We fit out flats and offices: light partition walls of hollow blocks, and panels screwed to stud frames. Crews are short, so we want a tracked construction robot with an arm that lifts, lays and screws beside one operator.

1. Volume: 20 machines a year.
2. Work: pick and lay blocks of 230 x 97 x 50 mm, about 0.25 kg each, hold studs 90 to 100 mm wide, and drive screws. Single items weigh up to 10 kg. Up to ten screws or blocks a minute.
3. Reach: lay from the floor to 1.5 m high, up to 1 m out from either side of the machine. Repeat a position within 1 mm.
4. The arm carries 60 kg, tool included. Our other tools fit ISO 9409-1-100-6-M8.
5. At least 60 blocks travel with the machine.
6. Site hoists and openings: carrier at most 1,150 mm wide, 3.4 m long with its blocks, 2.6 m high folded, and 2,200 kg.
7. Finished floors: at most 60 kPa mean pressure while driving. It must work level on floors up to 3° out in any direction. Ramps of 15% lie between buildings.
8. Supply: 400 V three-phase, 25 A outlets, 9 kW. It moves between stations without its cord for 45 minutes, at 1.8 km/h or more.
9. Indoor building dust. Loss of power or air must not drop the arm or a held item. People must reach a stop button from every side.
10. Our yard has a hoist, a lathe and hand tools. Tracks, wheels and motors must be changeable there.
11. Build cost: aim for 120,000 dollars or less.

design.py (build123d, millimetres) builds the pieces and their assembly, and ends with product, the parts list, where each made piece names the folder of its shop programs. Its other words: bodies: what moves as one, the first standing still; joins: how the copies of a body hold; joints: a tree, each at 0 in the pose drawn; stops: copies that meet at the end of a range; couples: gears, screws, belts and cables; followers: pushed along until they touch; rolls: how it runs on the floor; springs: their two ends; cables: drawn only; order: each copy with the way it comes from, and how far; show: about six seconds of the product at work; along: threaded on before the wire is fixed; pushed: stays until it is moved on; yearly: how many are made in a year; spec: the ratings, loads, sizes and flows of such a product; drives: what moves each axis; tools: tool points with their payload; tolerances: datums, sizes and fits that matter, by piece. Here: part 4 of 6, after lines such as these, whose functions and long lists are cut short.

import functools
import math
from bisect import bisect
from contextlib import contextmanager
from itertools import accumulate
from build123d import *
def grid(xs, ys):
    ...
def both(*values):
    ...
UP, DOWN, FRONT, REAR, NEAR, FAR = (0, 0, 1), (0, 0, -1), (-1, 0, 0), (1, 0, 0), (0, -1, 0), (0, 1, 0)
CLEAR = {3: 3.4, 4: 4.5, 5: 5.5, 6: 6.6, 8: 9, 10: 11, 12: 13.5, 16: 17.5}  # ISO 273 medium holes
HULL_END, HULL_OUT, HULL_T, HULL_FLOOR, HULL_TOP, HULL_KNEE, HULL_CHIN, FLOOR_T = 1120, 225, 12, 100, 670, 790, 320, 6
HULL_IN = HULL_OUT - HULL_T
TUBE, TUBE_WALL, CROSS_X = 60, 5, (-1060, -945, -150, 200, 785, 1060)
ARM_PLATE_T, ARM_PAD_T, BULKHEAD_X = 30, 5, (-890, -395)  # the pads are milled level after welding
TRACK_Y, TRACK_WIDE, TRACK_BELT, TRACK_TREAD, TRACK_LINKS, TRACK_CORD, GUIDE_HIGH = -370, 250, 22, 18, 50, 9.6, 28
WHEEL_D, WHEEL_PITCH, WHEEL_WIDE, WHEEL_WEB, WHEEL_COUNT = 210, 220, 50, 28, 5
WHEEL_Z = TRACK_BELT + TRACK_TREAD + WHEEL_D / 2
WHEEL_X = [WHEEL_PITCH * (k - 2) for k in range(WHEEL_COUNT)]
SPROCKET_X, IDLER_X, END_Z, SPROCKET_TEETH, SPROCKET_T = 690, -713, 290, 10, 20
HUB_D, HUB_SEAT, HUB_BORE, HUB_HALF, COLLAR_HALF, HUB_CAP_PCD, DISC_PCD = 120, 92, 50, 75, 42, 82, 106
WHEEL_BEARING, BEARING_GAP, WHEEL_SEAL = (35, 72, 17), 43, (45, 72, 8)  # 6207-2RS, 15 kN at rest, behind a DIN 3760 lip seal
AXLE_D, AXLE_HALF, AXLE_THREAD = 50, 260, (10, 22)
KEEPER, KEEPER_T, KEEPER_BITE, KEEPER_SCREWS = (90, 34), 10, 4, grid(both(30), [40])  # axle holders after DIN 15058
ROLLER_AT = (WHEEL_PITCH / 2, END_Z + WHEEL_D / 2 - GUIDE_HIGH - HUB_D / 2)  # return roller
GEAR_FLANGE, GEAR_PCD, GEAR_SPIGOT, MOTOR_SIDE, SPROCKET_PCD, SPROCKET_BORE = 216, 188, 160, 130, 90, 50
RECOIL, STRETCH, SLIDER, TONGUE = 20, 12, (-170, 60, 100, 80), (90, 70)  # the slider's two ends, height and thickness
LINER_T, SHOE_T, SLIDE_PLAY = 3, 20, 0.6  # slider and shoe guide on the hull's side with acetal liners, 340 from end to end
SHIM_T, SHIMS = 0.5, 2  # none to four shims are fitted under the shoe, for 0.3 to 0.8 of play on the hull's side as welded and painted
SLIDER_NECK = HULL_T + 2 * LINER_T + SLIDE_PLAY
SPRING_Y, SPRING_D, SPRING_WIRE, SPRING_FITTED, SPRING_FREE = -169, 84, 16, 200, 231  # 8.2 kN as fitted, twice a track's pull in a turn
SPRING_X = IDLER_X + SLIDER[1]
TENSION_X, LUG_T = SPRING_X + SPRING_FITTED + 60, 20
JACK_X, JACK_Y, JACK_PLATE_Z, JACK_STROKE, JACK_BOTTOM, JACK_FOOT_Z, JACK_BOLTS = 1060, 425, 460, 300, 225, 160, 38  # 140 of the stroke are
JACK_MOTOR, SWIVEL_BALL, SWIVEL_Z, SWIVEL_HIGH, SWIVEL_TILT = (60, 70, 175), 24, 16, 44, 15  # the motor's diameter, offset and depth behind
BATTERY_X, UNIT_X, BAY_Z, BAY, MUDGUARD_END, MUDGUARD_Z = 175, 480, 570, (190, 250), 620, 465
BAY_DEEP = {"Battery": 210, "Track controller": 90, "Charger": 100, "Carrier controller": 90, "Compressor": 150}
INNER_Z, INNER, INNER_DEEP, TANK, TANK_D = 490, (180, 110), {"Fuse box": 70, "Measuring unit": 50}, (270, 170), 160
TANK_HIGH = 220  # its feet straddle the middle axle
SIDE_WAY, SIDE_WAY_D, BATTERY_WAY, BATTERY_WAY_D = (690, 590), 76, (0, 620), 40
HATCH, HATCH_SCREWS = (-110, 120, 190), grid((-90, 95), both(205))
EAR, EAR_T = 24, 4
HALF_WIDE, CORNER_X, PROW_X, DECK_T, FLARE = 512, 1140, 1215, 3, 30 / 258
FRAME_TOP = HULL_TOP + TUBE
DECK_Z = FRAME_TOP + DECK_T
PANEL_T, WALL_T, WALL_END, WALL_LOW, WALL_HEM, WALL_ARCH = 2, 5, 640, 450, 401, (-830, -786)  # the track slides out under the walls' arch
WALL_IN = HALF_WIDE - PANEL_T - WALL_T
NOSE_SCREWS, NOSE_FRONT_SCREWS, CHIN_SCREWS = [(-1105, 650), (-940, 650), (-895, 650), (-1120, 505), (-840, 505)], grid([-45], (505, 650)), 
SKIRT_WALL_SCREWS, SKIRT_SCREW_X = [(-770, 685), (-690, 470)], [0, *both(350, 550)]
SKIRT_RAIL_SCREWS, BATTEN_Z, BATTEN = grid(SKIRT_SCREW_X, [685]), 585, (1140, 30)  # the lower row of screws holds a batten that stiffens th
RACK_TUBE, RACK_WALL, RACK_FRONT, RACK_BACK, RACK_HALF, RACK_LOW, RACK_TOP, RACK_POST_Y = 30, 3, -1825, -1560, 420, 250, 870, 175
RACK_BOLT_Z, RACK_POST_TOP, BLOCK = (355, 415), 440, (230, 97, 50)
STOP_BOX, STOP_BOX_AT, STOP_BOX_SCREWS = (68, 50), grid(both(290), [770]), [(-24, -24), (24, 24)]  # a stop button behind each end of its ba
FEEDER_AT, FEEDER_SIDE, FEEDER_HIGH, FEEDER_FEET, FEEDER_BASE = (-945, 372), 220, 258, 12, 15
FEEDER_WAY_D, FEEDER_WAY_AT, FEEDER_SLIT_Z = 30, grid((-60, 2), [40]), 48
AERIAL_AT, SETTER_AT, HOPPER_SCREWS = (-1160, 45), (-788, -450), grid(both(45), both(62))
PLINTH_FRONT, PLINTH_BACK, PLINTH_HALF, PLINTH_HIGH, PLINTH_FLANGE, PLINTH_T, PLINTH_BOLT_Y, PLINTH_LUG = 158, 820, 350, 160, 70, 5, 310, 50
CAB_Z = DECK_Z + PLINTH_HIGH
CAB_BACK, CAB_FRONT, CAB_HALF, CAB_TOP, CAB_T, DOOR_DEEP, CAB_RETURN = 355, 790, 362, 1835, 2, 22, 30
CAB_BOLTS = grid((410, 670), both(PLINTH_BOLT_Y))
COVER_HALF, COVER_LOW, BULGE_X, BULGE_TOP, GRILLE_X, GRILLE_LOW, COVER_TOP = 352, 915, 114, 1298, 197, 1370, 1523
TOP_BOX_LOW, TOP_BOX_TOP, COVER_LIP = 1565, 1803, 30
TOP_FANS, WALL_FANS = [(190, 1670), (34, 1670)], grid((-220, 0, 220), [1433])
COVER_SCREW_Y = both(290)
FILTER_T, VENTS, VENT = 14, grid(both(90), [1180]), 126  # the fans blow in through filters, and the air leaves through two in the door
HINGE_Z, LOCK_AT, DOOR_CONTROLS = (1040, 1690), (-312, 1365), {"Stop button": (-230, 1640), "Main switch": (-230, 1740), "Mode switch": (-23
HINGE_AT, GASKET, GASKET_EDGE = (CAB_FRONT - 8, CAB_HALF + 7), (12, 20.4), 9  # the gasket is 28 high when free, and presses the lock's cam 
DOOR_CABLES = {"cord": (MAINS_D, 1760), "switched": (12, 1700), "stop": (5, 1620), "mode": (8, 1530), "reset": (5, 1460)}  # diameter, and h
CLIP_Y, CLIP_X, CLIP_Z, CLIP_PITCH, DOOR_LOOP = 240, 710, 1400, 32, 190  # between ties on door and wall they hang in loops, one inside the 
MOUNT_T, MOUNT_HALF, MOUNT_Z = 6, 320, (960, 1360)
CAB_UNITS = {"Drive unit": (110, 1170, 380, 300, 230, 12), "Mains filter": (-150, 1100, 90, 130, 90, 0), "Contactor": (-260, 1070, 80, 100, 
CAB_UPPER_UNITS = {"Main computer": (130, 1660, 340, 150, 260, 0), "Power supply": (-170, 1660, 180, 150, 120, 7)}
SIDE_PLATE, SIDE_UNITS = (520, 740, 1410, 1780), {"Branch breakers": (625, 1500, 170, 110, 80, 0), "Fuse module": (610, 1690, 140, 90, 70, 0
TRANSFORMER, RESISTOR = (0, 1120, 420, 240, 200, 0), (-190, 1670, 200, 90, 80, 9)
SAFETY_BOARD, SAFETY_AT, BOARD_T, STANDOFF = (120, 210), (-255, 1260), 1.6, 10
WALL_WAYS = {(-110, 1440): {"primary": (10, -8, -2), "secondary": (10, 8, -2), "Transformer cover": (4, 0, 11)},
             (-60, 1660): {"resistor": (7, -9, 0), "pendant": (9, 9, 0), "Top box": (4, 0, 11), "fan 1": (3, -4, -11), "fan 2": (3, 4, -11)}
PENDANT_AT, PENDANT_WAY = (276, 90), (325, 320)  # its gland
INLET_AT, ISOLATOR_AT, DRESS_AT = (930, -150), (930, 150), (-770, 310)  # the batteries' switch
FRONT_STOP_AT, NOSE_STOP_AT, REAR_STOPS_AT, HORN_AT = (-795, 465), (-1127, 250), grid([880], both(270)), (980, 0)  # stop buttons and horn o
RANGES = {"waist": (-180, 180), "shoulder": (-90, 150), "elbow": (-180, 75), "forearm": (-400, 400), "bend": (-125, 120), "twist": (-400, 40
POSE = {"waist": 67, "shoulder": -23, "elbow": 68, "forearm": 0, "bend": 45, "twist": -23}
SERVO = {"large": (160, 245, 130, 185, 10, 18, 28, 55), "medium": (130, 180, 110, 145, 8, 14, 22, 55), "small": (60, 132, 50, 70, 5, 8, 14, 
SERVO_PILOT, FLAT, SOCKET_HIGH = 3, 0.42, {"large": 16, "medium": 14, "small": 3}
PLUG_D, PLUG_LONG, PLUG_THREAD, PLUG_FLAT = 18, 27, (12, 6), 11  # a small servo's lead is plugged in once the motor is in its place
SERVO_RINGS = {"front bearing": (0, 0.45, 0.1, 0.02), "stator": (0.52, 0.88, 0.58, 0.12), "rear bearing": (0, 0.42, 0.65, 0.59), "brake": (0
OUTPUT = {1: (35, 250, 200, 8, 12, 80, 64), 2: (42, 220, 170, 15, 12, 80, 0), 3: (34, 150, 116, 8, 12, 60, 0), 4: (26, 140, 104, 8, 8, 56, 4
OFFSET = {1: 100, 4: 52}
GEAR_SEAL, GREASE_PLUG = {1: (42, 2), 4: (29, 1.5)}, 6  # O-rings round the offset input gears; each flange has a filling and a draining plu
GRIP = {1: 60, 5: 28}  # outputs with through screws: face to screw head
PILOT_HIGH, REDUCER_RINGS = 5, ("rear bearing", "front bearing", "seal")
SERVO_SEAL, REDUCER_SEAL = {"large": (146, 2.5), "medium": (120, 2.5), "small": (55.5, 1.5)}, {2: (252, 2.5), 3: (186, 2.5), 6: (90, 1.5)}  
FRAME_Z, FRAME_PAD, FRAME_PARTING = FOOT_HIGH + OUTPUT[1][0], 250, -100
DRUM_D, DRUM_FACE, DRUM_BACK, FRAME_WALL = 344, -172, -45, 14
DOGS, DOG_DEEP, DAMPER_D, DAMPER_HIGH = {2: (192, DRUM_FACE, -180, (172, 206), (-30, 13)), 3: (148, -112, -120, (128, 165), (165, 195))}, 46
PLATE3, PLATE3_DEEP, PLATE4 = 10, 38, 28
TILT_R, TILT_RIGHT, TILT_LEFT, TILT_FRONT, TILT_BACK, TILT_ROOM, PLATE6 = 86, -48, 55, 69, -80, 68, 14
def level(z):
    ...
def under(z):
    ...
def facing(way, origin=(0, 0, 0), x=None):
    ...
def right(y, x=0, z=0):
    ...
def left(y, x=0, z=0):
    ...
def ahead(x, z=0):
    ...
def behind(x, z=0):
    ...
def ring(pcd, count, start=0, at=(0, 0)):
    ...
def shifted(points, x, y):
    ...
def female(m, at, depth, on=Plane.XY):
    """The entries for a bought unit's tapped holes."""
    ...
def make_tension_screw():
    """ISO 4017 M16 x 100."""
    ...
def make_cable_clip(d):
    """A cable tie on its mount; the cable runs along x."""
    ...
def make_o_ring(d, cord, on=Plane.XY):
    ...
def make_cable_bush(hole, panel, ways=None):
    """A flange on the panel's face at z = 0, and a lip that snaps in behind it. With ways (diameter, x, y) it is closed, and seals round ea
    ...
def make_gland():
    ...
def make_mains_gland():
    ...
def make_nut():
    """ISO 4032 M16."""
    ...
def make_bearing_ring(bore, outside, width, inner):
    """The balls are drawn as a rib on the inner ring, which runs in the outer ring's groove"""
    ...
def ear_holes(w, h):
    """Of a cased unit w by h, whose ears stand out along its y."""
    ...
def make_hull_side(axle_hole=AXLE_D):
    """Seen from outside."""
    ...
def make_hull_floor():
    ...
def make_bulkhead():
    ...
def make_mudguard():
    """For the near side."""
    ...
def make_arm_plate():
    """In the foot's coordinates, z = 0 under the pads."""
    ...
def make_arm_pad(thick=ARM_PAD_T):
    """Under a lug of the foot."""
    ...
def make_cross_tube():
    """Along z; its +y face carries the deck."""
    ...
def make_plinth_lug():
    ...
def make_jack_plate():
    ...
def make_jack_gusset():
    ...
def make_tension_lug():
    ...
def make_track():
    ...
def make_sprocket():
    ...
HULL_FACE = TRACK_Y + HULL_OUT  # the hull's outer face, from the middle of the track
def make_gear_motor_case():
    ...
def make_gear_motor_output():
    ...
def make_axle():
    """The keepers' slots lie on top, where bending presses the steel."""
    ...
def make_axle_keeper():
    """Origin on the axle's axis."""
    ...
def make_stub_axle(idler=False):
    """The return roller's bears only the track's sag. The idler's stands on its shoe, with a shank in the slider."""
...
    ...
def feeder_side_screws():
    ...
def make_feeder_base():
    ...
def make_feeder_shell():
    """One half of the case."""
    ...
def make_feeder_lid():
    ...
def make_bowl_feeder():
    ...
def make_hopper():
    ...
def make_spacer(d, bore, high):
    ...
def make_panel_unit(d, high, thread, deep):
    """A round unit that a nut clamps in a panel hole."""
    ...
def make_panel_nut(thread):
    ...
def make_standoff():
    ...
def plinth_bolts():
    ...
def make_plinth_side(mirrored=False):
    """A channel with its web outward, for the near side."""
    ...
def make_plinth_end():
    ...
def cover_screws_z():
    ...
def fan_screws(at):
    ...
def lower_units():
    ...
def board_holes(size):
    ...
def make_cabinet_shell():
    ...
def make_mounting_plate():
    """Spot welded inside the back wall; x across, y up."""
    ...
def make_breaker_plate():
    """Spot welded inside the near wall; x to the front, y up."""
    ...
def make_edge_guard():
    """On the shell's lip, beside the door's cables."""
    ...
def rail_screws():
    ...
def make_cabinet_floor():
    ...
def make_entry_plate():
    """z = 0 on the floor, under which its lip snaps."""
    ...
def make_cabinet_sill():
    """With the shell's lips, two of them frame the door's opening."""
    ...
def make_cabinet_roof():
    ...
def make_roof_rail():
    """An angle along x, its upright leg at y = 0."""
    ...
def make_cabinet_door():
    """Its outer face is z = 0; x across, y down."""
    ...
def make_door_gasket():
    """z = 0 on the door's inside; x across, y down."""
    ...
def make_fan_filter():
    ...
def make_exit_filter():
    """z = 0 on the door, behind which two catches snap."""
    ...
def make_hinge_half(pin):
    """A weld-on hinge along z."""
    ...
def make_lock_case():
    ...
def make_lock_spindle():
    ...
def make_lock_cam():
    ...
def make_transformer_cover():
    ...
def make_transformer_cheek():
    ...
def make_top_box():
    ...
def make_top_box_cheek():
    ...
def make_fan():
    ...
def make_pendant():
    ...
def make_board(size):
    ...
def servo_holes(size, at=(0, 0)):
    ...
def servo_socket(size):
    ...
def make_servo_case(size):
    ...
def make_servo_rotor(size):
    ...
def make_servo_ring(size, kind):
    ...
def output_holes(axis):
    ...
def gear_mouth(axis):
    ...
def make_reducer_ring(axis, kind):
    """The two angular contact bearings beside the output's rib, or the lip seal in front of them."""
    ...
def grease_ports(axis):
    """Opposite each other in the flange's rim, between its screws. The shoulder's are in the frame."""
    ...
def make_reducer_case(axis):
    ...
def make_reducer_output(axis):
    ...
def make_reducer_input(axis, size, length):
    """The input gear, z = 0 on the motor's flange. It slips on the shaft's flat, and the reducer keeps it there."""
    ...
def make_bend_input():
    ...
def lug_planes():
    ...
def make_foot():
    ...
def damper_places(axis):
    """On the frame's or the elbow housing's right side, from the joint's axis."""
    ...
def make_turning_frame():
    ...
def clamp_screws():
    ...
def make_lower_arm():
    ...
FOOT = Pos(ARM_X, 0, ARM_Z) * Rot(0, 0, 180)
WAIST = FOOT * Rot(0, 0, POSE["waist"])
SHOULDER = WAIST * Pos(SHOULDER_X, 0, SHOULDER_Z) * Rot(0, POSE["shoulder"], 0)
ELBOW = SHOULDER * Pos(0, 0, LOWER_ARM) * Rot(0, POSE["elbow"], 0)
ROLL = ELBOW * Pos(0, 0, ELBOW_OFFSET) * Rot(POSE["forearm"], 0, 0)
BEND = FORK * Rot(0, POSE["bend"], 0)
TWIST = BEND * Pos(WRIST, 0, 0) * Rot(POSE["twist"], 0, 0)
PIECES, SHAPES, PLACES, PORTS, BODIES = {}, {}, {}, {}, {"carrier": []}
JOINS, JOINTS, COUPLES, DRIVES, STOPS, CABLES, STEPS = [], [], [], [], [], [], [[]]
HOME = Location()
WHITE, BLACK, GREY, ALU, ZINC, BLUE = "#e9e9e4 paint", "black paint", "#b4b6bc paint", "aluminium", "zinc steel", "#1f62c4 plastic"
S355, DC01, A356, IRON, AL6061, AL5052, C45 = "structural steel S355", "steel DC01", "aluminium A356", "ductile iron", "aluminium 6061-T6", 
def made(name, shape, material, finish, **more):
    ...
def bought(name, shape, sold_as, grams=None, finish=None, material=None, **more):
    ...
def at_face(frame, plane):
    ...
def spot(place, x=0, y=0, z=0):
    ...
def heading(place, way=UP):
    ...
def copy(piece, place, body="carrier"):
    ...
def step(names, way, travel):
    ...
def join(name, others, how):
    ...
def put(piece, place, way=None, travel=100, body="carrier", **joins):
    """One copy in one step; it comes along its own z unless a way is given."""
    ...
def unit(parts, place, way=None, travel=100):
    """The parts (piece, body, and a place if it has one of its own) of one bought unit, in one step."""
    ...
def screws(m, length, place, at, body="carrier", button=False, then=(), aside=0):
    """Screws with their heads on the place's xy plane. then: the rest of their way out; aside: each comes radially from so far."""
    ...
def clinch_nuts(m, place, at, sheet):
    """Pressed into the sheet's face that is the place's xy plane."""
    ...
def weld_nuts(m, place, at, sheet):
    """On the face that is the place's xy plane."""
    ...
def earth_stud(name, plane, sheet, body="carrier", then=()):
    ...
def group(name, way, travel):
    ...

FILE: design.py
def joint(name, kind, on, moves, place, way=UP, **more):
    JOINTS.append({"name": name, "type": kind, "on": on, "moves": moves, "at": spot(place), "axis": heading(place, way), **more})


def copies(piece):
    shape = SHAPES[piece]()
    return [shape.moved(place) for place in PLACES[piece]]


# All screws are set in medium thread locker, and the plugs in thread sealant.
# Hull: one weldment
SIDES = {"left": HOME, "right": Rot(0, 0, 180)}
for name, shape in {"Hull side": make_hull_side, "Bulkhead": make_bulkhead, "Arm plate": make_arm_plate, "Arm pad": make_arm_pad, "Cross tube": make_cross_tube, "Jack plate": make_jack_plate, "Jack gusset": make_jack_gusset, "Tension lug": make_tension_lug,
                    "Plinth lug": make_plinth_lug}.items():
    made(name, shape, S355, BLACK)
for name, shape in {"Hull floor": make_hull_floor, "Corner wall A": make_corner_wall, "Corner wall B": lambda: make_corner_wall(True), "Side rail": make_side_rail, "Mudguard": make_mudguard}.items():
    made(name, shape, "mild steel S235", BLACK)
PIECES["Tension lug"]["threads"] = female(16, [(0, HULL_IN + SPRING_Y)], LUG_T, level(LUG_T))
HULL = ["Hull side-1", "Hull side-2"]
put("Hull side", right(-HULL_IN))
put("Hull floor", HOME, FAR, 450, weld=HULL[0])
put("Hull floor", SIDES["right"], FAR, 450, weld=[HULL[0], "Hull floor-1"])
put("Hull side", at_face(SIDES["right"], right(-HULL_IN)), weld=["Hull floor-1", "Hull floor-2"])
for side, hull in zip(SIDES.values(), HULL):
    put("Tension lug", at_face(side, Plane((TENSION_X, -HULL_IN, END_Z), DOWN, REAR)), UP, 450, weld=hull)
    put("Mudguard", side, UP, 260, weld=hull)
weld_nuts(8, ahead(FLOOR_T - HULL_END), grid(both(RACK_POST_Y), RACK_BOLT_Z), "Hull floor-1")
earth_stud("hull earth", right(HULL_IN, 540, 620), HULL[1], then=[(0, 0, 100)])
BULKHEADS = [put("Bulkhead", ahead(x, HULL_TOP), UP, 260, weld=HULL) for x in BULKHEAD_X]
put("Arm plate", FOOT * Pos(0, 0, -ARM_PAD_T), weld=HULL + BULKHEADS[1:])
for lug in lug_planes():
    put("Arm pad", at_face(FOOT, lug.offset(-ARM_PAD_T)), travel=30, weld="Arm plate-1")
JACKS = {f"jack {end} {name}": (side * Pos(x, -JACK_Y, JACK_PLATE_Z), side, hull) for (name, side), hull in zip(SIDES.items(), HULL) for x in both(JACK_X) for end in ["front" if spot(side, x)[0] < 0 else "rear"]}
JACK_PLATES = []
for place, side, hull in JACKS.values():
    JACK_PLATES.append(put("Jack plate", place, heading(side, NEAR), 300, weld=hull))
    put("Jack gusset", at_face(place, Plane((HULL_T / 2, JACK_Y - HULL_OUT, HULL_T), NEAR, FRONT)), UP, 220, weld=[hull, JACK_PLATES[-1]])
TUBES = [put("Cross tube", Plane((x, -WALL_IN, HULL_TOP + TUBE / 2), FRONT, FAR), UP, weld=HULL) for x in CROSS_X]
for k, (place, *_) in enumerate(JACKS.values()):
    join(f"Jack gusset-{k + 1}", TUBES[-(place.position.X > 0)], "weld")
for k, at in enumerate(plinth_bolts()):
    put("Plinth lug", Pos(*at, FRAME_TOP - HULL_T), REAR if k < 2 else FRONT, 30, weld=TUBES[3 + k // 2])
for side, tubes, plates in zip(SIDES.values(), (TUBES[:2], TUBES[-2:]), (JACK_PLATES[::3], JACK_PLATES[2:0:-1])):
    first = put("Corner wall A", side, heading(side, NEAR), 560, weld=[*tubes, plates[0]])
    put("Corner wall B", side, heading(side, FAR), 560, weld=[*tubes, plates[1], first])
for side, walls in zip(SIDES.values(), (("Corner wall A-1", "Corner wall B-2"), ("Corner wall A-2", "Corner wall B-1"))):
    put("Side rail", at_face(side, right(-WALL_IN)), weld=[*TUBES[2:4], *walls])

bought("Hull grommet", lambda: make_cable_bush(24, FLOOR_T), "push-in rubber grommet for a 24 mm hole, 6 mm panel", 4, "black rubber", "rubber")
bought("Side grommet", lambda: make_cable_bush(SIDE_WAY_D, HULL_T), "push-in rubber grommet for a 76 mm hole, 12 mm panel", 25, "black rubber", "rubber")
bought("Battery grommet", lambda: make_cable_bush(BATTERY_WAY_D, HULL_T), "push-in rubber grommet for a 40 mm hole, 12 mm panel", 12, "black rubber", "rubber")
for k, side in enumerate(SIDES.values()):
    put("Hull grommet", at_face(side, ahead(FLOOR_T - HULL_END, 600)), [heading(side, (110, 0, 0)), (0, 0, 200)], snap=f"Hull floor-{k + 1}")
    for piece, x, z in (*(("Side grommet", *at) for at in grid(both(SIDE_WAY[0]), SIDE_WAY[1:])), ("Battery grommet", *BATTERY_WAY)):
        put(piece, at_face(side, right(-HULL_OUT, x, z)), [heading(side, (0, -120, 0)), (0, 0, 220)], snap=HULL[k])

# Running gear
GEAR_MOTOR = "planetary gear motor, brushless 48 V 3 kW 3000 rpm, 60 to 1, with encoder, 24 V spring brake and face seal"
bought("Track motor", make_gear_motor_case, GEAR_MOTOR, 28000, BLACK, "steel")
bought("Track motor output", make_gear_motor_output, GEAR_MOTOR, 8000, "blackened steel", "steel", threads=female(12, ring(SPROCKET_PCD, 6), 24, level(-SPROCKET_T / 2)))
bought("Track", make_track, "rubber track 250 x 72 x 50, steel cords", 46000, "black rubber", "rubber", flexible=True)
for ring_name in ("inner", "outer"):
    bought(f"Wheel bearing {ring_name}", functools.partial(make_bearing_ring, *WHEEL_BEARING, ring_name == "inner"), "sealed ball bearing 6207-2RS, 35 x 72 x 17", 145, "steel", "steel")
bought("Wheel seal", make_wheel_seal, "rotary shaft seal 45 x 72 x 8, type AS, NBR", 30, "black rubber", "rubber NBR")
made("Sprocket", make_sprocket, "wear steel 450 HB", BLACK)
made("Axle", make_axle, "alloy steel 42CrMo4", "blackened steel")
made("Axle keeper", make_axle_keeper, S355, ZINC)
made("Roller axle", make_stub_axle, "alloy steel 42CrMo4", "blackened steel")
made("Idler axle", lambda: make_stub_axle(True), "alloy steel 42CrMo4", "blackened steel")
made("Wheel hub", make_wheel_hub, C45, BLACK)
made("Wheel disc", make_wheel_disc, AL6061, BLACK)
made("Bearing spacer", make_bearing_spacer, "free-cutting steel 11SMnPb30", "blackened steel")
made("Axle washer", make_axle_washer, "free-cutting steel 11SMnPb30", ZINC)
made("Hub cap", make_hub_cap, DC01, BLACK)
made("Idler slider", make_idler_slider, C45, "blackened steel")
made("Slider shim", make_slider_shim, "stainless steel 304", "stainless steel")
made("Idler shoe", make_idler_shoe, S355, ZINC)
made("Slider liner", make_slider_liner, "acetal (POM)", "black plastic")
made("Recoil spring", make_recoil_spring, "spring steel", "blackened steel")
made("Spring seat", make_spring_seat, C45, "blackened steel")
bought("Lock nut", make_nut, "ISO4032 M16")
bought("Tension screw", make_tension_screw, "ISO4017 M16x100")
ROAD_WHEELS, TWIN_WHEELS, SPRINGS, HATCH_X = [], {}, [], 470


def to_hatch(place, x=HATCH_X):
    """The way along the hull and up between the cross tubes."""
    return [(x - place.position.X, 0, 0), (0, 0, DECK_Z - place.position.Z + 60)]


def wheel_disc(name, end):
    rim = put("Wheel disc", end * Pos(0, 0, COLLAR_HALF), body=name)
    screws(8, 40, end * Pos(0, 0, COLLAR_HALF + WHEEL_WEB), disc_screws(), name)
    return rim


def wheel(name, place, carried_by, discs=True):
    """A hub on two bearings, with its inner disc, on the axle that stands at this place. The outer disc follows the track."""
    outer, inboard, rim = BEARING_GAP + WHEEL_BEARING[2], place * Rot(180, 0, 0), None
    with group(name, heading(place), 180):
        hub = put("Wheel hub", place, body=name)
        for end in (place, inboard):
            rings = unit([("Wheel bearing inner", carried_by), ("Wheel bearing outer", name)], end * Pos(0, 0, BEARING_GAP), travel=60)
            join(rings[1], hub, "press")
            if end is place:
                put("Bearing spacer", place, heading(place, DOWN), 2 * HUB_HALF, carried_by)
        put("Wheel seal", place * Pos(0, 0, 1 - HUB_HALF), heading(inboard), 20, name, press=hub)
        if discs:
            rim, TWIN_WHEELS[name] = wheel_disc(name, inboard), place
    put("Axle washer", place * Pos(0, 0, outer), travel=50, body=carried_by)
    screws(10, 20, place * Pos(0, 0, outer + 4), [(0, 0)], carried_by)
    put("Hub cap", place * Pos(0, 0, HUB_HALF), travel=30, body=name)  # set in sealant
    screws(4, 10, place * Pos(0, 0, HUB_HALF + 2), ring(HUB_CAP_PCD, 3, 60), name, button=True)
    joint(name, "hinge", carried_by, name, place, WHEEL_WAY[name.split()[0]])
    return rim


WHEEL_WAY = {"left": UP, "right": DOWN}  # all wheels turn about -y, so that a positive turn drives forward
for x in WHEEL_X:
    put("Axle", right(0, x, WHEEL_Z), travel=2 * AXLE_HALF + 160)
    for side in SIDES.values():
        face = at_face(side, right(-HULL_OUT, spot(side, x)[0], WHEEL_Z))
        put("Axle keeper", face, [(0, 0, 12), heading(face, (0, 0, 30))])
        screws(8, 20, face * Pos(0, 0, KEEPER_T), KEEPER_SCREWS)
for (name, side), hull in zip(SIDES.items(), HULL):
    track, inward = at_face(side, right(TRACK_Y)), Pos(0, 0, HULL_FACE - HULL_T) * Rot(180, 0, 0)
    # idler on its slider
    place, slide = track * Pos(IDLER_X, END_Z), f"{name} tensioner"
    sole = place * Pos(0, 0, HULL_FACE + LINER_T + SLIDE_PLAY / 2)
    with group(f"{name} slider", [heading(side, (0, 120, 0)), *to_hatch(place)], 0):
        slider = put("Idler slider", sole, body=slide)
        put("Slider liner", sole * Pos(0, 0, -SLIDER_NECK), travel=30, body=slide)
    put("Slider liner", sole * Pos(0, 0, -LINER_T) * Rot(0, 0, 180), body=slide)
    for k in range(SHIMS, 0, -1):
        put("Slider shim", sole * Pos(0, 0, -k * SHIM_T), body=slide)
    put("Idler shoe", sole, body=slide)
    put("Idler axle", place, body=slide)
    screws(16, 60, at_face(sole, under(-SLIDER_NECK - SLIDER[3])), [(0, 0)], slide, then=to_hatch(place))
    idler = wheel(f"{name} idler", place, slide)
    # road wheels and return roller
    for k, x in enumerate(WHEEL_X):
        ROAD_WHEELS.append([f"{name} wheel {k + 1}", wheel(f"{name} wheel {k + 1}", track * Pos(x, WHEEL_Z), "carrier")])
    place = track * Pos(*ROLLER_AT)
    put("Roller axle", place)
    screws(16, 35, place * inward, [(0, 0)], then=[heading(side, (0, 100, 0)), (0, 0, 60), *to_hatch(place)])
    wheel(f"{name} return roller", place, "carrier", discs=False)
    # the recoil spring holds the idler out against the track; the screw sets it, and is reached through the hatch
    line = side * Pos(SPRING_X, SPRING_Y, END_Z) * Rot(0, 90, 0)
    with group(f"{name} recoil", [heading(side, (0, 130, 0)), *to_hatch(line * Pos(0, 0, SPRING_FITTED / 2))], 0):
        put("Spring seat", line * Pos(0, 0, SPRING_FITTED) * Rot(180, 0, 0))
        spring = put("Recoil spring", line, heading(line, DOWN), SPRING_FITTED, slide)
    lug = line * Pos(0, 0, TENSION_X + LUG_T - SPRING_X)
    put("Lock nut", lug, [heading(side, (0, 100, 0)), *to_hatch(lug)])
    put("Tension screw", lug * Pos(0, 0, 30), [heading(line, (0, 0, 102)), heading(side, (0, 100, 0)), *to_hatch(lug * Pos(0, 0, 90))])
    joint(slide, "slide", "carrier", slide, track * Pos(IDLER_X, END_Z, HULL_FACE), REAR, range=[0, RECOIL])
    STOPS += [{"joint": slide, "at": 0, "between": [idler, f"Track-{HULL.index(hull) + 1}"]}, {"joint": slide, "at": RECOIL, "between": [slider, hull]}]
    SPRINGS.append({"copy": spring, "from": [slide, spot(line)], "to": ["carrier", spot(line, z=SPRING_FITTED)]})
    SIDES[name] = (side, track, idler)
for name, (side, track, idler) in SIDES.items():
    place, drive = track * Pos(SPROCKET_X, END_Z), f"{name} track"
    motor = unit([("Track motor", "carrier"), ("Track motor output", drive)], place, travel=400)
    screws(10, 25, place * Pos(0, 0, HULL_FACE + 14), ring(GEAR_PCD, 6))
    # With skirt, chin and outer discs off and the tensioning screw backed off, the track slides on from the side, the sprocket lying between its guides
    with group(f"{name} band", heading(place), 320):
        sprocket, band = put("Sprocket", place, body=drive), copy("Track", track)
        STEPS[-1].append({"put": [band], "in_place": "wound"})
    screws(12, 40, place * Pos(0, 0, SPROCKET_T / 2), ring(SPROCKET_PCD, 6), drive)
    for twin, hub_place in TWIN_WHEELS.items():
        if twin.startswith(name):
            wheel_disc(twin, hub_place)
    joint(drive, "hinge", "carrier", drive, place, WHEEL_WAY[name])
    DRIVES.append({"joint": drive, "by": motor, "rated": 515, "peak": 1280, "speed": 300, "brake": True})
    COUPLES.append({"follows": f"{name} idler", "drive": drive, "between": [idler, sprocket], "belt": band})
    SIDES[name] = side

# Levelling jacks
JACK, SWIVEL = f"linear actuator, motor 48 V 200 W, 10 kN, stroke {JACK_STROKE}, self-locking screw, with limit switches", f"swivel levelling foot 100, ball stud M16, {SWIVEL_TILT} degrees each way, 20 kN"
bought("Jack case", make_jack_case, JACK, 6200, "#2c6a8c paint", "steel")
bought("Jack ram", make_jack_ram, JACK, 3200, "chrome", "steel", threads=female(16, [(0, 0)], 28, under(JACK_FOOT_Z + SWIVEL_HIGH - JACK_PLATE_Z)))
bought("Jack foot", make_jack_foot, SWIVEL, 900, ZINC, "steel")
bought("Foot stud", make_foot_stud, SWIVEL, 140, ZINC, "steel", threads=[{"male": True, "d": 16, "pitch": 2, "from": (0, 0, SWIVEL_HIGH), "to": (0, 0, SWIVEL_HIGH + 24)}])
for name, (place, *_) in JACKS.items():
    DRIVES.append({"joint": name, "by": unit([("Jack case", "carrier"), ("Jack ram", name)], place, DOWN, 260), "rated": 10000, "peak": 12000, "speed": 8, "brake": True})
    screws(10, 25, at_face(place, under(-12)), grid(both(JACK_BOLTS), both(JACK_BOLTS)))
    sole = place * Pos(0, 0, JACK_FOOT_Z - JACK_PLATE_Z)
    unit([("Foot stud", name), ("Jack foot", f"{name} foot")], sole, DOWN, 30)
    joint(name, "slide", "carrier", name, place, DOWN, range=[0, JACK_STROKE])
    joint(f"{name} foot", "ball", name, f"{name} foot", sole * Pos(0, 0, SWIVEL_Z), range=both(SWIVEL_TILT), slack=True)


# Units on and in the hull
def cased(piece, size, place, way=None, travel=100, screw=12, then=()):
    PORTS[put(piece, place, way, travel)] = ("carrier", place * Pos(0, 18 - size[1] / 2, size[2]))
    screws(6, screw, place * Pos(0, 0, EAR_T), ear_holes(*size[:2]), then=then)


for name, sold_as, grams, finish, ribs in (
        ("Battery", "LiFePO4 battery 48 V 40 Ah, 120 A, with fuse, protection and thermistor", 18000, "#30343a paint", 0),
        ("Track controller", "brushless motor controller 48 V, two channels of 180 A, with brake outputs and four jack bridges", 6000, ALU, 12),
        ("Charger", "battery charger 400 V to 48 V, 3 kW, set to 1.5 kW", 6500, ALU, 12), ("Compressor", "oil-free compressor 48 V 500 W, 8 bar, with pressure switch and check valve", 8500, "#50555c paint", 12),
        ("Carrier controller", "safety controller with inertial unit, safe radio for remote control and area guard, fused outputs, one of 48 V 10 A, and 48 V to 24 V converter 300 W", 3000, "#d8b820 plastic", 0)):
    bought(name, functools.partial(make_cased_unit, *BAY, BAY_DEEP[name], ribs), sold_as, grams, finish)
bought("Air tank", make_air_tank, "air tank 5 l, 10 bar, with regulator, 24 V dump valve, drain and relief valve", 4500, "#1f62c4 paint")
bought("Fuse box", lambda: make_cased_unit(*INNER, INNER_DEEP["Fuse box"]), "48 V distribution box with remote battery isolator, 250 A track fuse, branch fuses and drive contactor", 2200, "black plastic")
bought("Measuring unit", lambda: make_cased_unit(*INNER, INNER_DEEP["Measuring unit"]), "base connector box with six-channel resolver measuring board and backup battery", 900, ALU)
cased("Air tank", (*TANK, TANK_HIGH), Pos(0, 0, HULL_FLOOR + 10 + FLOOR_T) * Rot(0, 0, 90), UP, 650, 10, [(0, 0, 620)])
for piece, y in (("Fuse box", -1), ("Measuring unit", 1)):
    cased(piece, (*INNER, INNER_DEEP[piece]), Plane((0, y * HULL_IN, INNER_Z), (-y, 0, 0), (0, -y, 0)).location, [(0, -y * 60, 0), (0, 0, 330)], then=[(0, -y * 90, 0), (0, 0, 330)])
for piece, x, y in (*(("Battery", *at) for at in grid(both(BATTERY_X), both(1))), ("Track controller", -UNIT_X, -1), ("Carrier controller", -UNIT_X, 1), ("Charger", UNIT_X, -1), ("Compressor", UNIT_X, 1)):
    terminals = math.copysign(1, -x if piece == "Battery" else x)  # toward the grommet that its cables take
    cased(piece, (*BAY, BAY_DEEP[piece]), Plane((x, y * HULL_OUT, BAY_Z), (0, 0, -terminals * y), (0, y, 0)).location, travel=300, then=[(0, y * 290, 0)])

# Block magazine, welded from stainless tube
for name, length in RACK_LENGTHS.items():
    made(name, functools.partial(make_rack_tube, length), "stainless steel 304", "stainless steel")
made("Rack post", make_rack_post, "stainless steel 304", "stainless steel")
RACK_FLOOR, RACK_IN = RACK_LOW + RACK_TUBE, RACK_HALF - RACK_TUBE
RACK_PANELS = {"Rack floor": (RACK_DEEP - RACK_TUBE, 2 * RACK_IN), "Rack back": (RACK_IN + RACK_HALF - 10, RACK_TOP - RACK_FLOOR - 12, shifted(stop_box_screws(), RACK_IN, -RACK_FLOOR - 1.5)),
               "Rack end": (RACK_DEEP - RACK_TUBE - 12, RACK_TOP - RACK_FLOOR - 12)}
for name, size in RACK_PANELS.items():
    made(name, functools.partial(make_rack_panel, *size), "stainless steel 304", "#7d7d78 paint")
bought("Blocks", make_blocks, "stack of 76 hollow blocks 230 x 97 x 50", 17300, "#a8552c plastic", "PVC", prop=True)

with group("magazine", FRONT, 300):
    fore, aft, low, high = RACK_FRONT + RACK_TUBE / 2, RACK_BACK - RACK_TUBE / 2, RACK_LOW + RACK_TUBE / 2, RACK_TOP - RACK_TUBE / 2
    back_rail = put("Rack rail", left(-RACK_IN, aft, low))
    rungs = [put("Rack rung", ahead(RACK_FRONT + RACK_TUBE, low).location * Pos(y, 0), UP, weld=back_rail) for y in (*both(RACK_POST_Y), RACK_IN - RACK_TUBE / 2)]
    front_rail = put("Rack rail", left(-RACK_IN, fore, low), FRONT, weld=rungs)
    uprights = [put("Rack upright", Pos(x, y * (RACK_HALF - RACK_TUBE / 2), RACK_LOW), (0, y, 0), weld=rail) for x, y, rail in ((fore, -1, front_rail), (aft, -1, back_rail), (aft, 1, back_rail))]
    top_rail = put("Rack rail", left(-RACK_IN, aft, high), UP, weld=uprights[1:])
    for z in (low, high):
        put("Rack rung", ahead(RACK_FRONT + RACK_TUBE, z).location * Pos(RACK_TUBE / 2 - RACK_HALF, 0), NEAR, weld=uprights[:2])
    for y in both(RACK_POST_Y):
        beam = put("Rack beam", ahead(RACK_BACK, low).location * Pos(y, 0), weld=back_rail)
        put("Rack post", Pos(-HULL_END - RACK_TUBE / 2, y, RACK_FLOOR), weld=beam)
    put("Rack floor", Pos(RACK_FRONT, -RACK_IN, RACK_FLOOR), FRONT, 260, weld=[front_rail, *rungs])
    put("Rack back", ahead(RACK_BACK - RACK_TUBE - 1.5, RACK_FLOOR + 1.5).location * Pos(-RACK_IN, 0), FRONT, 260, weld=[top_rail, uprights[2], "Rack floor-1"])
    put("Rack end", right(1.5 - RACK_IN, RACK_FRONT + 10, RACK_FLOOR + 1.5), UP, 820, weld=[uprights[0], "Rack floor-1"])
screws(8, 16, behind(-HULL_END - RACK_WALL), grid(both(RACK_POST_Y), [-z for z in RACK_BOLT_Z]), then=[(-40, 0, 0)])
bought("Stop box", make_stop_box, "emergency stop button in a box 68 x 68, IP66, two NC contacts, keyed plugs", 190, "red plastic", threads=female(5, [(u, -v) for u, v in STOP_BOX_SCREWS], 10, under(0)))
for at in STOP_BOX_AT:
    put("Stop box", ahead(RACK_BACK - RACK_TUBE).location * Pos(*at), travel=30)
screws(5, 10, behind(RACK_BACK - RACK_TUBE - 1.5), [(y, -z) for y, z in stop_box_screws()], button=True)

# Body panels
for hand, mirrored in (("A", False), ("B", True)):
    made(f"Nose panel {hand}", functools.partial(make_nose_panel, mirrored), DC01, WHITE)
    made(f"Chin panel {hand}", functools.partial(make_chin_panel, mirrored), DC01, WHITE)
made("Skirt", make_skirt, DC01, WHITE)
made("Skirt batten", make_skirt_batten, "mild steel S235", BLACK)
for name, side in SIDES.items():
    with group(f"{name} chin", heading(side, FRONT), 300):
        put("Chin panel B", side, heading(side, FAR), weld=put("Chin panel A", side))
    for hand, y in (("A", -1), ("B", 1)):
        put(f"Nose panel {hand}", side, heading(side, (-0.707, 0.707 * y, 0)), 60)
        face = at_face(side, Plane((0, y * HALF_WIDE, 0), (-y, 0, 0), (0, y, 0)))
        screws(5, 8, face, [(-y * x, z) for x, z in NOSE_SCREWS + CHIN_SCREWS], button=True)
        for p in NOSE_FRONT_SCREWS:
            x, across, z = on_front(*p)
            screws(5, 8, at_face(side, Plane((x, -y * across, z), z_dir=(PROW.X, -y * PROW.Y, PROW.Z))), [(0, 0)], button=True)
for name, side in SIDES.items():
    with group(f"{name} skirt", heading(side, NEAR), 30):
        put("Skirt batten", at_face(side, right(-WALL_IN, 0, BATTEN_Z)))
        put("Skirt", at_face(side, right(PANEL_T - HALF_WIDE)), travel=30)
        screws(5, 8, at_face(side, right(-HALF_WIDE)), grid(SKIRT_SCREW_X, [BATTEN_Z]), button=True)
    screws(5, 8, at_face(side, right(-HALF_WIDE)), skirt_screws(), button=True)


# Decks, with what is clamped in them
def in_panel(piece, place, thread, panel, body="carrier"):
    nut = f"Panel nut M{thread}"
    bought(nut, lambda: make_panel_nut(thread), f"panel nut M{thread} x 1.5", 8, ZINC, "steel", threads=[{"male": False, "d": thread, "pitch": 1.5, "from": (0, 0, 0), "to": (0, 0, 5)}])
    if piece:
        put(piece, place, travel=60, body=body)
    put(nut, at_face(place, under(-panel)), travel=60, body=body)


def panel_unit(name, size, sold_as, grams, finish):
    bought(name, lambda: make_panel_unit(*size), sold_as, grams, finish, threads=[{"male": True, "d": size[2], "pitch": 1.5, "from": (0, 0, 0), "to": (0, 0, -size[3])}])


panel_unit("Aerial", (76, 24, 16, 18), "puck aerial for radio and satellite fix", 160, "#27379a plastic")
panel_unit("Battery switch", (50, 26, 22, 30), "lockable switch 22 mm, IP67, for the 48 V battery isolator", 110, "red plastic")
panel_unit("Stop button", (40, 38, 22, 45), "emergency stop button 22 mm, two NC contacts", 60, "red plastic")
panel_unit("Horn", (50, 60, 22, 30), "warning horn with flashing lamp 24 V 3 W, 22 mm, IP65", 90, "#e08a1e plastic")
panel_unit("Tool setter", (50, 20, 16, 18), "tool setting switch 24 V", 120, "#1c2140 plastic")
bought("Mains gland", make_mains_gland, "cable gland M25 with cord grip, for 13 to 17 mm", 25, "grey plastic", threads=[{"male": True, "d": 25, "pitch": 1.5, "from": (0, 0, 0), "to": (0, 0, -10)}])
bought("Deck grommet", lambda: make_cable_bush(SIDE_WAY_D, DECK_T), "push-in rubber grommet for a 76 mm hole, 3 mm panel", 14, "black rubber", "rubber")
made("Hatch", make_hatch, DC01, WHITE)
for k, (name, shape, fittings) in enumerate((("Front deck", make_front_deck, (("Aerial", AERIAL_AT, 16), ("Tool setter", SETTER_AT, 16), ("Stop button", FRONT_STOP_AT, 22), ("Stop button", NOSE_STOP_AT, 22))), ("Middle deck", make_middle_deck, ()),
                                             ("Rear deck", make_rear_deck, (("Mains gland", INLET_AT, 25), ("Battery switch", ISOLATOR_AT, 22), ("Horn", HORN_AT, 22), *(("Stop button", at, 22) for at in REAR_STOPS_AT))))):
    made(name, shape, DC01, WHITE)
    with group(name.lower(), UP, 60):
        deck = put(name, Pos(0, 0, FRAME_TOP))
        if k == 0:
            clinch_nuts(6, under(FRAME_TOP), [(x, -y) for x, y in shifted(feeder_bolts(), *FEEDER_AT)], deck)
            put("Deck grommet", Pos(*DRESS_AT, DECK_Z), travel=20, snap=deck)
        if k == 1:
            clinch_nuts(5, under(FRAME_TOP), HATCH_SCREWS, deck)
        for piece, at, thread in fittings:
            in_panel(piece, Pos(*at, DECK_Z), thread, DECK_T)
    screws(5, 8, level(DECK_Z), deck_screws(k), button=True)
put("Hatch", Pos(0, 0, DECK_Z), travel=30)
screws(5, 8, level(DECK_Z + DECK_T), HATCH_SCREWS, button=True)

# Plinth and cabinet
made("Plinth side A", make_plinth_side, "mild steel S235", BLACK)
made("Plinth side B", lambda: make_plinth_side(True), "mild steel S235", BLACK)
made("Plinth end", make_plinth_end, "mild steel S235", BLACK)
with group("plinth", UP, 60):
    first = put("Plinth end", ahead(PLINTH_FRONT, DECK_Z))
    channels = [put(f"Plinth side {hand}", Pos(0, 0, DECK_Z), REAR, weld=first) for hand in "AB"]
    for channel, side in zip(channels, (-1, 1)):
        weld_nuts(10, under(CAB_Z - PLINTH_T), [(x, -y) for x, y in CAB_BOLTS if y * side > 0], channel)
    put("Plinth end", ahead(PLINTH_BACK - PLINTH_T, DECK_Z), weld=channels)
screws(10, 20, level(DECK_Z + PLINTH_T), plinth_bolts(), then=[(0, 0, PLINTH_HIGH)])
for name, shape in {"Cabinet floor": make_cabinet_floor, "Cabinet shell": make_cabinet_shell, "Cabinet roof": make_cabinet_roof, "Cabinet sill": make_cabinet_sill, "Mounting plate": make_mounting_plate, "Breaker plate": make_breaker_plate,
                    "Cabinet door": make_cabinet_door, "Transformer cover": make_transformer_cover, "Transformer cheek": make_transformer_cheek, "Top box": make_top_box, "Top box cheek": make_top_box_cheek}.items():
    made(name, shape, DC01, GREY)
made("Roof rail", make_roof_rail, DC01, BLACK)
made("Safety board", lambda: make_board(SAFETY_BOARD), "FR4", "green plastic")
for name, sold_as, grams, finish in (("Drive unit", "six-axis servo drive 400 V, 3 x 55 A and 3 x 15 A peak, with rectifier, brake outputs, safe stop 1, safe torque off, and safe speed and position limits", 19000, ALU),
                                     ("Mains filter", "mains filter 3 x 400 V 32 A, with fuses and a 30 mA type B residual-current breaker", 2200, ALU),
                                     ("Contactor", "contactor 4 poles 400 V 32 A, with mirror contact, coil 24 V", 900, "grey plastic"), ("Main computer", "robot controller with axis computer and network switch, 24 V 80 W", 7000, "#50555c paint"),
                                     ("Power supply", "power supply 400 V to 24 V 20 A, buffered for 1 s", 2900, ALU),
                                     ("Branch breakers", "three circuit breakers of 3 poles 400 V on a rail, with cover: 9 A thermal and magnetic for the transformer, 6 A and 3 A", 1400, "grey plastic"),
                                     ("Fuse module", "electronic circuit breaker 24 V, nine outputs: three of 6 A, one of 2 A, five of 1 A", 400, "grey plastic")):
    bought(name, functools.partial(make_cased_unit, *{**CAB_UNITS, **CAB_UPPER_UNITS, **SIDE_UNITS}[name][2:]), sold_as, grams, finish)
bought("Transformer", lambda: make_cased_unit(*TRANSFORMER[2:]), "three-phase transformer 400 V 6 kVA with thermal switch", 42000, "#50555c paint")
bought("Brake resistor", lambda: make_cased_unit(*RESISTOR[2:]), "brake resistor 22 ohm 500 W with thermal switch", 1800, ALU)
bought("Fan", make_fan, "fan 120 x 38, 24 V 7 W", 260, "black plastic", threads=female(4, fan_screws((0, 0)), 15, under(0).rotated((0, 0, 90))))
bought("Standoff", make_standoff, "hexagon standoff M3 x 10, male and female", 2, "brass", "brass", threads=[*female(3, [(0, 0)], 7, level(STANDOFF)), {"male": True, "d": 3, "pitch": 0.5, "from": (0, 0, 0), "to": (0, 0, -4)}])
bought("Cable gland", make_gland, "GLAND M16")
bought("Fan filter", make_fan_filter, "filter cassette 120 x 120 with G4 mat and snap-on grille, IP54", 60, "black plastic")
bought("Exit filter", make_exit_filter, "snap-in exit filter 150 x 150 with G4 mat, IP54", 130, "#b4b6bc plastic", "ABS")
bought("Entry plate", make_entry_plate, "push-in cable entry plate 340 x 90, pierced for each cable, IP65", 300, "grey rubber", "rubber")
bought("Pendant", make_pendant, "teach pendant 24 V with touch screen, joystick, stop button and three-position enabling switch", 1000, "black plastic")
for half in ("pin", "socket"):
    bought(f"Hinge {half}", functools.partial(make_hinge_half, half == "pin"), f"weld-on lift-off hinge 80 x 14, {half} half", 50, GREY, "steel")
bought("Lock case", make_lock_case, "quarter-turn cabinet lock M22, for a double-bit key", 40, "black plastic", threads=[{"male": True, "d": 22, "pitch": 1.5, "from": (0, 0, 0), "to": (0, 0, -24)}])
bought("Lock spindle", make_lock_spindle, "quarter-turn cabinet lock M22, for a double-bit key", 30, "black plastic", threads=female(4, [(0, 0)], 12, under(-27)))
bought("Lock cam", make_lock_cam, "lock cam 45 x 18 x 3, square 8", 16, ZINC, "steel")
bought("Door gasket", make_door_gasket, "self-adhesive soft polyurethane foam gasket 12 x 28, closed skin", 110, "black rubber", "foam")
bought("Edge guard", make_edge_guard, "edge protection profile for 2 mm sheet, bonded on", 30, "black rubber", "rubber EPDM")
bought("Cam washer", lambda: make_spacer(12, 4.3, 1), "ISO7093 4", 1, ZINC, "steel")
panel_unit("Main switch", (60, 30, 22, 50), "main switch 3 poles 400 V 32 A", 180, "black plastic")
panel_unit("Mode switch", (30, 22, 22, 45), "key switch 22 mm for automatic, manual and brake release, two changeover and three NO contacts", 80, "black plastic")
panel_unit("Reset button", (30, 12, 22, 45), "push button 22 mm, one changeover and one NO contact", 45, BLUE)


def board_on_posts(piece, size, place, body="carrier", way=UP):
    posts = [copy("Standoff", place * Pos(*p), body) for p in board_holes(size)]
    step(posts, heading(place), 8)
    put(piece, place * Pos(0, 0, STANDOFF) if way == UP else place * Pos(0, 0, STANDOFF + BOARD_T) * Rot(0, 180, 0), heading(place), 30, body)
    screws(3, 6, place * Pos(0, 0, STANDOFF + BOARD_T), board_holes(size), body)


WALL, MOUNT, WALL_OUT = ahead(CAB_BACK + CAB_T).location, ahead(CAB_BACK + CAB_T + MOUNT_T).location, Plane((CAB_BACK, 0, 0), NEAR, FRONT).location
NEAR_WALL = Plane((0, CAB_T - CAB_HALF, 0), FRONT, FAR).location
with group("cabinet", UP, 60):
    shell = put("Cabinet shell", HOME)
    put("Mounting plate", WALL, REAR, 460, weld=shell)
    put("Breaker plate", NEAR_WALL, [(0, 60, 0), (300, 0, 0)], weld=shell)
    put("Cabinet floor", Pos(0, 0, CAB_Z), DOWN, weld=shell)
    clinch_nuts(5, under(CAB_TOP - CAB_T), rail_screws(), put("Cabinet roof", Pos(0, 0, CAB_TOP - CAB_T), weld=shell))
    for z, sheet in ((CAB_Z + 3, "Cabinet floor-1"), (CAB_TOP - CAB_T - CAB_RETURN, "Cabinet roof-1")):
        put("Cabinet sill", ahead(CAB_FRONT - CAB_T, z), travel=20, weld=[shell, sheet])
    for z in HINGE_Z:
        put("Hinge pin", Pos(*HINGE_AT, z), FAR, 30, weld=shell)
    for name, x in (("mains earth", 700), ("cabinet earth", 650)):
        earth_stud(name, right(CAB_HALF - CAB_T, x, 980), shell, then=[(200, 0, 0)])
screws(10, 16, level(CAB_Z + 3), CAB_BOLTS)
for k, (d, _) in enumerate(DOOR_CABLES.values()):
    bought(f"Cable clip {d}", functools.partial(make_cable_clip, d), f"cable tie on a bonded mount, as drawn round a {d} mm cable", 4, "black plastic", "PA6")
    put(f"Cable clip {d}", facing(NEAR, (CLIP_X - k * CLIP_PITCH, CAB_HALF - CAB_T, CLIP_Z), UP), travel=40, glue=shell)
put("Edge guard", HOME, NEAR, 20, glue=shell)
for name, (at, ways) in zip(("Cabinet grommet", "Top box grommet"), WALL_WAYS.items()):
    bought(name, functools.partial(make_cable_bush, 40, CAB_T, list(ways.values())), f"push-in rubber grommet for a 40 mm hole, 2 mm panel, pierced for {len(ways)} cables", 12, "black rubber", "rubber")
    put(name, WALL * Pos(*at), travel=20, snap=shell)
put("Entry plate", Pos(0, 0, CAB_Z + 3), travel=20, snap="Cabinet floor-1")
for turn in (0, 180):
    place = Pos(sum(x for x, _ in rail_screws()) / 4, 0, CAB_TOP) * Rot(0, 0, turn) * Pos(0, -CAB_HALF, 0)
    put("Roof rail", place)
screws(5, 8, level(CAB_TOP + 3), rail_screws(), button=True)
for name, (y, z, *size) in (("Transformer", TRANSFORMER), ("Brake resistor", RESISTOR)):
    cased(name, size, WALL_OUT * Pos(-y, z))
for name, (y, z, *size) in [*zip([*CAB_UNITS, "Contactor"], lower_units()), *CAB_UPPER_UNITS.items()]:
    cased(name, size, MOUNT * Pos(y, z), travel=60, screw=10)
for at in WALL_FANS:
    put("Fan", WALL * Pos(*at), travel=60)
    put("Fan filter", WALL_OUT * Pos(-at[0], at[1]), travel=30)
    screws(4, 25, WALL_OUT * Pos(0, 0, FILTER_T), [(-y, z) for y, z in fan_screws(at)], button=True)
board_on_posts("Safety board", SAFETY_BOARD, MOUNT * Pos(*SAFETY_AT))
for cover, cheek, rows in (("Transformer cover", "Transformer cheek", cover_screws_z()[0]), ("Top box", "Top box cheek", cover_screws_z()[1])):
    with group(cover.lower(), FRONT, 260):
        wrap = put(cover, HOME)
        clinch_nuts(5, behind(CAB_BACK - CAB_T), grid(COVER_SCREW_Y, [-z for z in rows]), wrap)
        earth_stud(cover, facing(DOWN, (280, -200, (TOP_BOX_TOP if cover == "Top box" else COVER_TOP) - CAB_T)), wrap, then=[(0, -200, 0)])
        put(cheek, right(CAB_T - COVER_HALF), weld=wrap)
        put(cheek, right(COVER_HALF), FAR, weld=wrap)
        if cover == "Top box":
            in_panel("Cable gland", Pos(*PENDANT_WAY, TOP_BOX_TOP), 16, CAB_T)
        for at in TOP_FANS if cover == "Top box" else ():
            put("Fan", ahead(GRILLE_X + CAB_T).location * Pos(*at), travel=170)
            screws(4, 12, Plane((GRILLE_X, 0, 0), NEAR, FRONT), [(-y, z) for y, z in fan_screws(at)], button=True)
    screws(5, 8, WALL, grid(COVER_SCREW_Y, rows), button=True)
for name, (x, z, *size) in SIDE_UNITS.items():
    cased(name, size, NEAR_WALL * Pos(-x, z, MOUNT_T), [(0, 60, 0), (300, 0, 0)], screw=10, then=[(0, 90, 0), (300, 0, 0)])
DOOR, DOOR_INSIDE = ahead(CAB_FRONT + DOOR_DEEP).location, CAB_FRONT + DOOR_DEEP - CAB_T
LOCK = DOOR * Pos(*LOCK_AT)
with group("door", [(0, 0, 30), (0, 22, 0), (80, 0, 0)], 0):
    door = put("Cabinet door", behind(CAB_FRONT + DOOR_DEEP), body="door")
    for z in HINGE_Z:
        put("Hinge socket", Pos(*HINGE_AT, z), FAR, 30, "door", weld=door)
    earth_stud("door earth", facing(FRONT, (DOOR_INSIDE, 250, 1060)), door, "door")
    for k, (d, _) in enumerate(DOOR_CABLES.values()):
        put(f"Cable clip {d}", facing(FRONT, (DOOR_INSIDE, CLIP_Y - k * CLIP_PITCH, CLIP_Z), UP), travel=40, body="door", glue=door)
    put("Door gasket", behind(DOOR_INSIDE), travel=40, body="door", glue=door)
    for at in VENTS:
        put("Exit filter", DOOR * Pos(*at), travel=30, body="door", snap=door)
    for name, at in DOOR_CONTROLS.items():
        in_panel(name, DOOR * Pos(*at), 22, CAB_T, "door")
    lock = unit([("Lock case", "door"), ("Lock spindle", "lock")], LOCK)
    in_panel(None, LOCK, 22, CAB_T, "door")
    put("Lock cam", LOCK, FRONT, 20, "lock")
    put("Cam washer", at_face(LOCK, under(-27.1)), travel=20, body="lock")
    screws(4, 10, at_face(LOCK, under(-28.1)), [(0, 0)], "lock")
joint("door", "hinge", "carrier", "door", Pos(*HINGE_AT, HINGE_Z[0]), range=[0, 201], after={"lock": 90}, lifts_off=True)
joint("lock", "hinge", "door", "lock", LOCK, range=[0, 90], holds_by=lock)
put("Pendant", Pos(*PENDANT_AT, TOP_BOX_TOP), rests="Top box-1")

# Screw feeder
made("Feeder base", make_feeder_base, AL6061, ALU)
made("Feeder shell", make_feeder_shell, DC01, WHITE)
made("Feeder lid", make_feeder_lid, DC01, WHITE)
bought("Feeder foot", lambda: make_spacer(24, CLEAR[6], FEEDER_FEET), "rubber foot 24 x 12 with steel sleeve", 10, "black rubber")
bought("Bowl feeder", make_bowl_feeder, "vibratory screw feeder 24 V 30 W, with blow-through escapement", 6000, "stainless steel")
bought("Feeder grommet", lambda: make_cable_bush(FEEDER_WAY_D, PANEL_T), "push-in rubber grommet for a 30 mm hole, 2 mm panel", 5, "black rubber", "rubber")
bought("Hopper", make_hopper, "refill hopper 1.5 l", 400, "black plastic")
FEEDER = Pos(*FEEDER_AT, DECK_Z + FEEDER_FEET)
step([copy("Feeder foot", FEEDER * Pos(*p, -FEEDER_FEET)) for p in feeder_bolts()], UP, 30)
put("Feeder base", FEEDER)
screws(6, 35, FEEDER * Pos(0, 0, FEEDER_BASE), feeder_bolts())
cased("Bowl feeder", (120, 120, 210), FEEDER * Pos(0, 0, FEEDER_BASE), screw=16, then=[(-FEEDER_SIDE, 0, 0), (0, 0, FEEDER_HIGH)])
with group("feeder case", UP, FEEDER_HIGH):
    halves = [put("Feeder shell", FEEDER)]
    halves.append(put("Feeder shell", FEEDER * Rot(0, 0, 180), FAR, weld=halves[0]))
    lid = put("Feeder lid", FEEDER * Pos(0, 0, FEEDER_HIGH - PANEL_T), weld=halves)
    clinch_nuts(5, at_face(FEEDER, under(FEEDER_HIGH - PANEL_T)), HOPPER_SCREWS, lid)
for side, half in zip(SIDES.values(), halves):
    face = at_face(FEEDER * side, right(-FEEDER_SIDE / 2))
    screws(5, 10, face, feeder_side_screws(), button=True)
    for at in FEEDER_WAY_AT:
        put("Feeder grommet", face * Pos(*at), travel=20, snap=half)
put("Hopper", FEEDER * Pos(0, 0, FEEDER_HIGH))
screws(5, 8, FEEDER * Pos(0, 0, FEEDER_HIGH + 3), HOPPER_SCREWS, button=True)

# Arm: servo motors and reducers
# name, and the grams of case, rotor, stator, brake and a bearing
SERVOS = {"large": ("AC servo motor 400 V 4.5 kW, 20 N m, 5000 rpm at most", 6000, 4500, 8000, 2200, 300), "medium": ("AC servo motor 400 V 2.5 kW, 10 N m, 4500 rpm at most", 3200, 2200, 4100, 1200, 160),
          "small": ("AC servo motor 400 V 600 W, 1.9 N m, 6500 rpm at most", 480, 350, 620, 220, 22)}
BRAKE_TORQUE = {"large": 22, "medium": 11, "small": 2}  # on the brakes alone, the shoulder tips the carrier with 3.5 kN m


def plug_thread(male, on=Plane.XY):
    return [{"male": male, "d": PLUG_THREAD[0], "pitch": 1, "from": tuple(on.origin), "to": tuple(on.offset(0.5 * male - PLUG_THREAD[1]).origin)}]


for size, (sold_as, case, rotor, stator, brake, bearing) in SERVOS.items():
    sold_as, name = f"{sold_as}, with resolver and 24 V spring brake of {BRAKE_TORQUE[size]} N m", size.capitalize()
    bought(f"{name} servo", functools.partial(make_servo_case, size), sold_as, case, WHITE, "aluminium", **({"threads": plug_thread(False, servo_socket(size).offset(SOCKET_HIGH[size]))} if size == "small" else {}))
    bought(f"{name} O-ring", functools.partial(make_o_ring, *SERVO_SEAL[size]), sold_as, 2, "black rubber", "rubber NBR")
    bought(f"{name} rotor", functools.partial(make_servo_rotor, size), sold_as, rotor, "steel", "steel")
    for kind, grams, finish in zip(SERVO_RINGS, (bearing, stator, bearing * 2 // 3, brake, brake // 6), ("steel", "copper", "steel", "blackened steel", "copper")):
        bought(f"{name} {kind}", functools.partial(make_servo_ring, size, kind), sold_as, grams, finish, "steel")
# joint: axis, motor, ratio, rated and peak torque, speed, the reducer's rating, and the grams of its case, output, input gear and a main bearing
AXES = {"waist": (1, "medium", 141, 1200, 3600, 175, 1960, 15500, 33000, 200, 900), "shoulder": (2, "large", 161, 2730, 8000, 175, 3720, 10000, 29500, 1700, 550), "elbow": (3, "medium", 141, 1200, 3000, 175, 1230, 4300, 7800, 220, 180),
        "forearm": (4, "small", 129, 208, 600, 250, 265, 4400, 4800, 170, 220), "bend": (5, "small", 129, 200, 600, 250, 245, 950, 1800, 40, 60), "twist": (6, "small", 101, 110, 240, 360, 122, 780, 1000, 70, 40)}
INPUT_LONG = {1: FRAME_PAD - FRAME_Z + 21.9, 2: DRUM_BACK - DRUM_FACE + OUTPUT[2][0] - 12.1, 3: PLATE3 + PLATE3_DEEP + OUTPUT[3][0] - 12.1, 4: PLATE4 + 27.9, 6: PLATE6 + OUTPUT[6][0] - 8.1}
for name, (axis, size, ratio, *_, rating, case, output, gear, bearing) in AXES.items():
    sold_as, title = f"cycloidal reducer {ratio} to 1, {rating} N m, {'hollow, ' * (axis in OFFSET)}with main bearings, oil seal and input gear", name.capitalize()
    ports = [thread for face in grease_ports(axis) for thread in female(GREASE_PLUG, [(0, 0)], 8, face)]
    bought(f"{title} reducer", functools.partial(make_reducer_case, axis), sold_as, case, WHITE, "steel", **({"threads": ports} if ports else {}))
    bought(f"{title} reducer output", functools.partial(make_reducer_output, axis), sold_as, output, "steel", "steel",
           **({} if axis in GRIP else {"threads": female(OUTPUT[axis][4], output_holes(axis), 2 * OUTPUT[axis][4], level(OUTPUT[axis][0]))}))
    bought(f"{title} input gear", make_bend_input if axis == 5 else functools.partial(make_reducer_input, axis, size, INPUT_LONG[axis]), sold_as, gear, "steel", "steel")
    if axis in REDUCER_SEAL:
        bought(f"{title} O-ring", functools.partial(make_o_ring, *REDUCER_SEAL[axis], under(0)), sold_as, 3, "black rubber", "rubber NBR")
    if axis in GEAR_SEAL:
        bought(f"{title} gear O-ring", functools.partial(make_o_ring, *GEAR_SEAL[axis], gear_mouth(axis)), sold_as, 1, "black rubber", "rubber NBR")
    for kind in REDUCER_RINGS:
        bought(f"{title} {kind}", functools.partial(make_reducer_ring, axis, kind), sold_as, *((bearing // 10, "black rubber", "rubber FKM") if kind == "seal" else (bearing, "steel", "steel")))
LINKS = {"waist": ("carrier", "turning frame", WAIST, UP), "shoulder": ("turning frame", "lower arm", SHOULDER, FAR), "elbow": ("lower arm", "elbow housing", ELBOW, FAR),
         "forearm": ("elbow housing", "forearm", ROLL, REAR), "bend": ("forearm", "tilt housing", BEND, FAR), "twist": ("tilt housing", "tool", TWIST, REAR)}
for name, (base, link, frame, way) in LINKS.items():
    joint(name, "hinge", base, link, frame, way, range=[end - POSE[name] for end in RANGES[name]])


def reducer(name, place, output_place, motor_place, case_on, output_on, way, travel):
    title, axis, turning = name.capitalize(), AXES[name][0], "bend input" if name == "bend" else f"{name} rotor"
    parts = [(f"{title} reducer", case_on), (f"{title} reducer output", output_on, output_place), (f"{title} input gear", turning, motor_place), *((f"{title} {kind}", case_on) for kind in REDUCER_RINGS)]
    parts += [(f"{title} O-ring", case_on)] * (axis in REDUCER_SEAL) + [(f"{title} gear O-ring", output_on, output_place)] * (axis in GEAR_SEAL)
    case, output, gear, *_ = unit(parts, place, heading(place, way), travel)
    for face in grease_ports(axis):
        put("Grease plug", at_face(place, face.offset(-1)), travel=8, body=case_on)
    COUPLES.append({"follows": turning, "drive": name, "ratio": -AXES[name][2], "between": [gear, case if name == "forearm" else output], "unit": True})


def dampers(name, face, body):
    """The two that end a joint's range."""
    axis = AXES[name][0]
    names = [put("Damper", face * Pos(*p), travel=50, body=body) for p in damper_places(axis)]
    screws(16, 40, face * Pos(0, 0, DAMPER_HIGH - 16), damper_places(axis), body)
    STOPS.extend({"joint": name, "at": end - POSE[name], "between": ["Lower arm-1", damper]} for end, damper in zip(RANGES[name], names if axis == 2 else names[::-1]))

def servo(name, place, body, length, then=()):
    _, size, _, rated, peak, speed, *_ = AXES[name]
    title, (*_, m, flange_t, _, reach) = size.capitalize(), SERVO[size]
    parts = unit([(f"{title} servo", body), (f"{title} rotor", f"{name} rotor"), *((f"{title} {kind}", body) for kind in (*SERVO_RINGS, "O-ring"))], place, [heading(place, (0, 0, -reach - 10)), *then])
    screws(m, length, at_face(place, under(-flange_t)), servo_holes(size), body, then=then)
    joint(f"{name} rotor", "hinge", body, f"{name} rotor", place)
    PORTS[name] = (body, at_face(place, servo_socket(size).offset(SOCKET_HIGH[size])))
    DRIVES.append({"joint": name, "by": parts[:2], "rated": rated, "peak": peak, "speed": speed, "brake": True})


def plug_in(name, piece="Motor plug", then=()):
    body, socket = PORTS[name]
    put(piece, socket, [heading(socket, (0, 0, 8)), *then], body=body)
    PORTS[name] = (body, socket * (Pos(0, 0, PLUG_LONG) if piece == "Motor plug" else Pos(0, PLUG_LONG, PLUG_FLAT / 2) * Rot(-90, 0, 0)))


def conduit_clamp(place, body, screw=16):
    put("Conduit clamp", place, travel=30, body=body)
    screws(6, screw, place * Pos(0, 0, 6), clamp_screws(), body)


for name, shape in {"Foot": make_foot, "Turning frame": make_turning_frame, "Lower arm": make_lower_arm}.items():
    made(name, shape, IRON, WHITE)
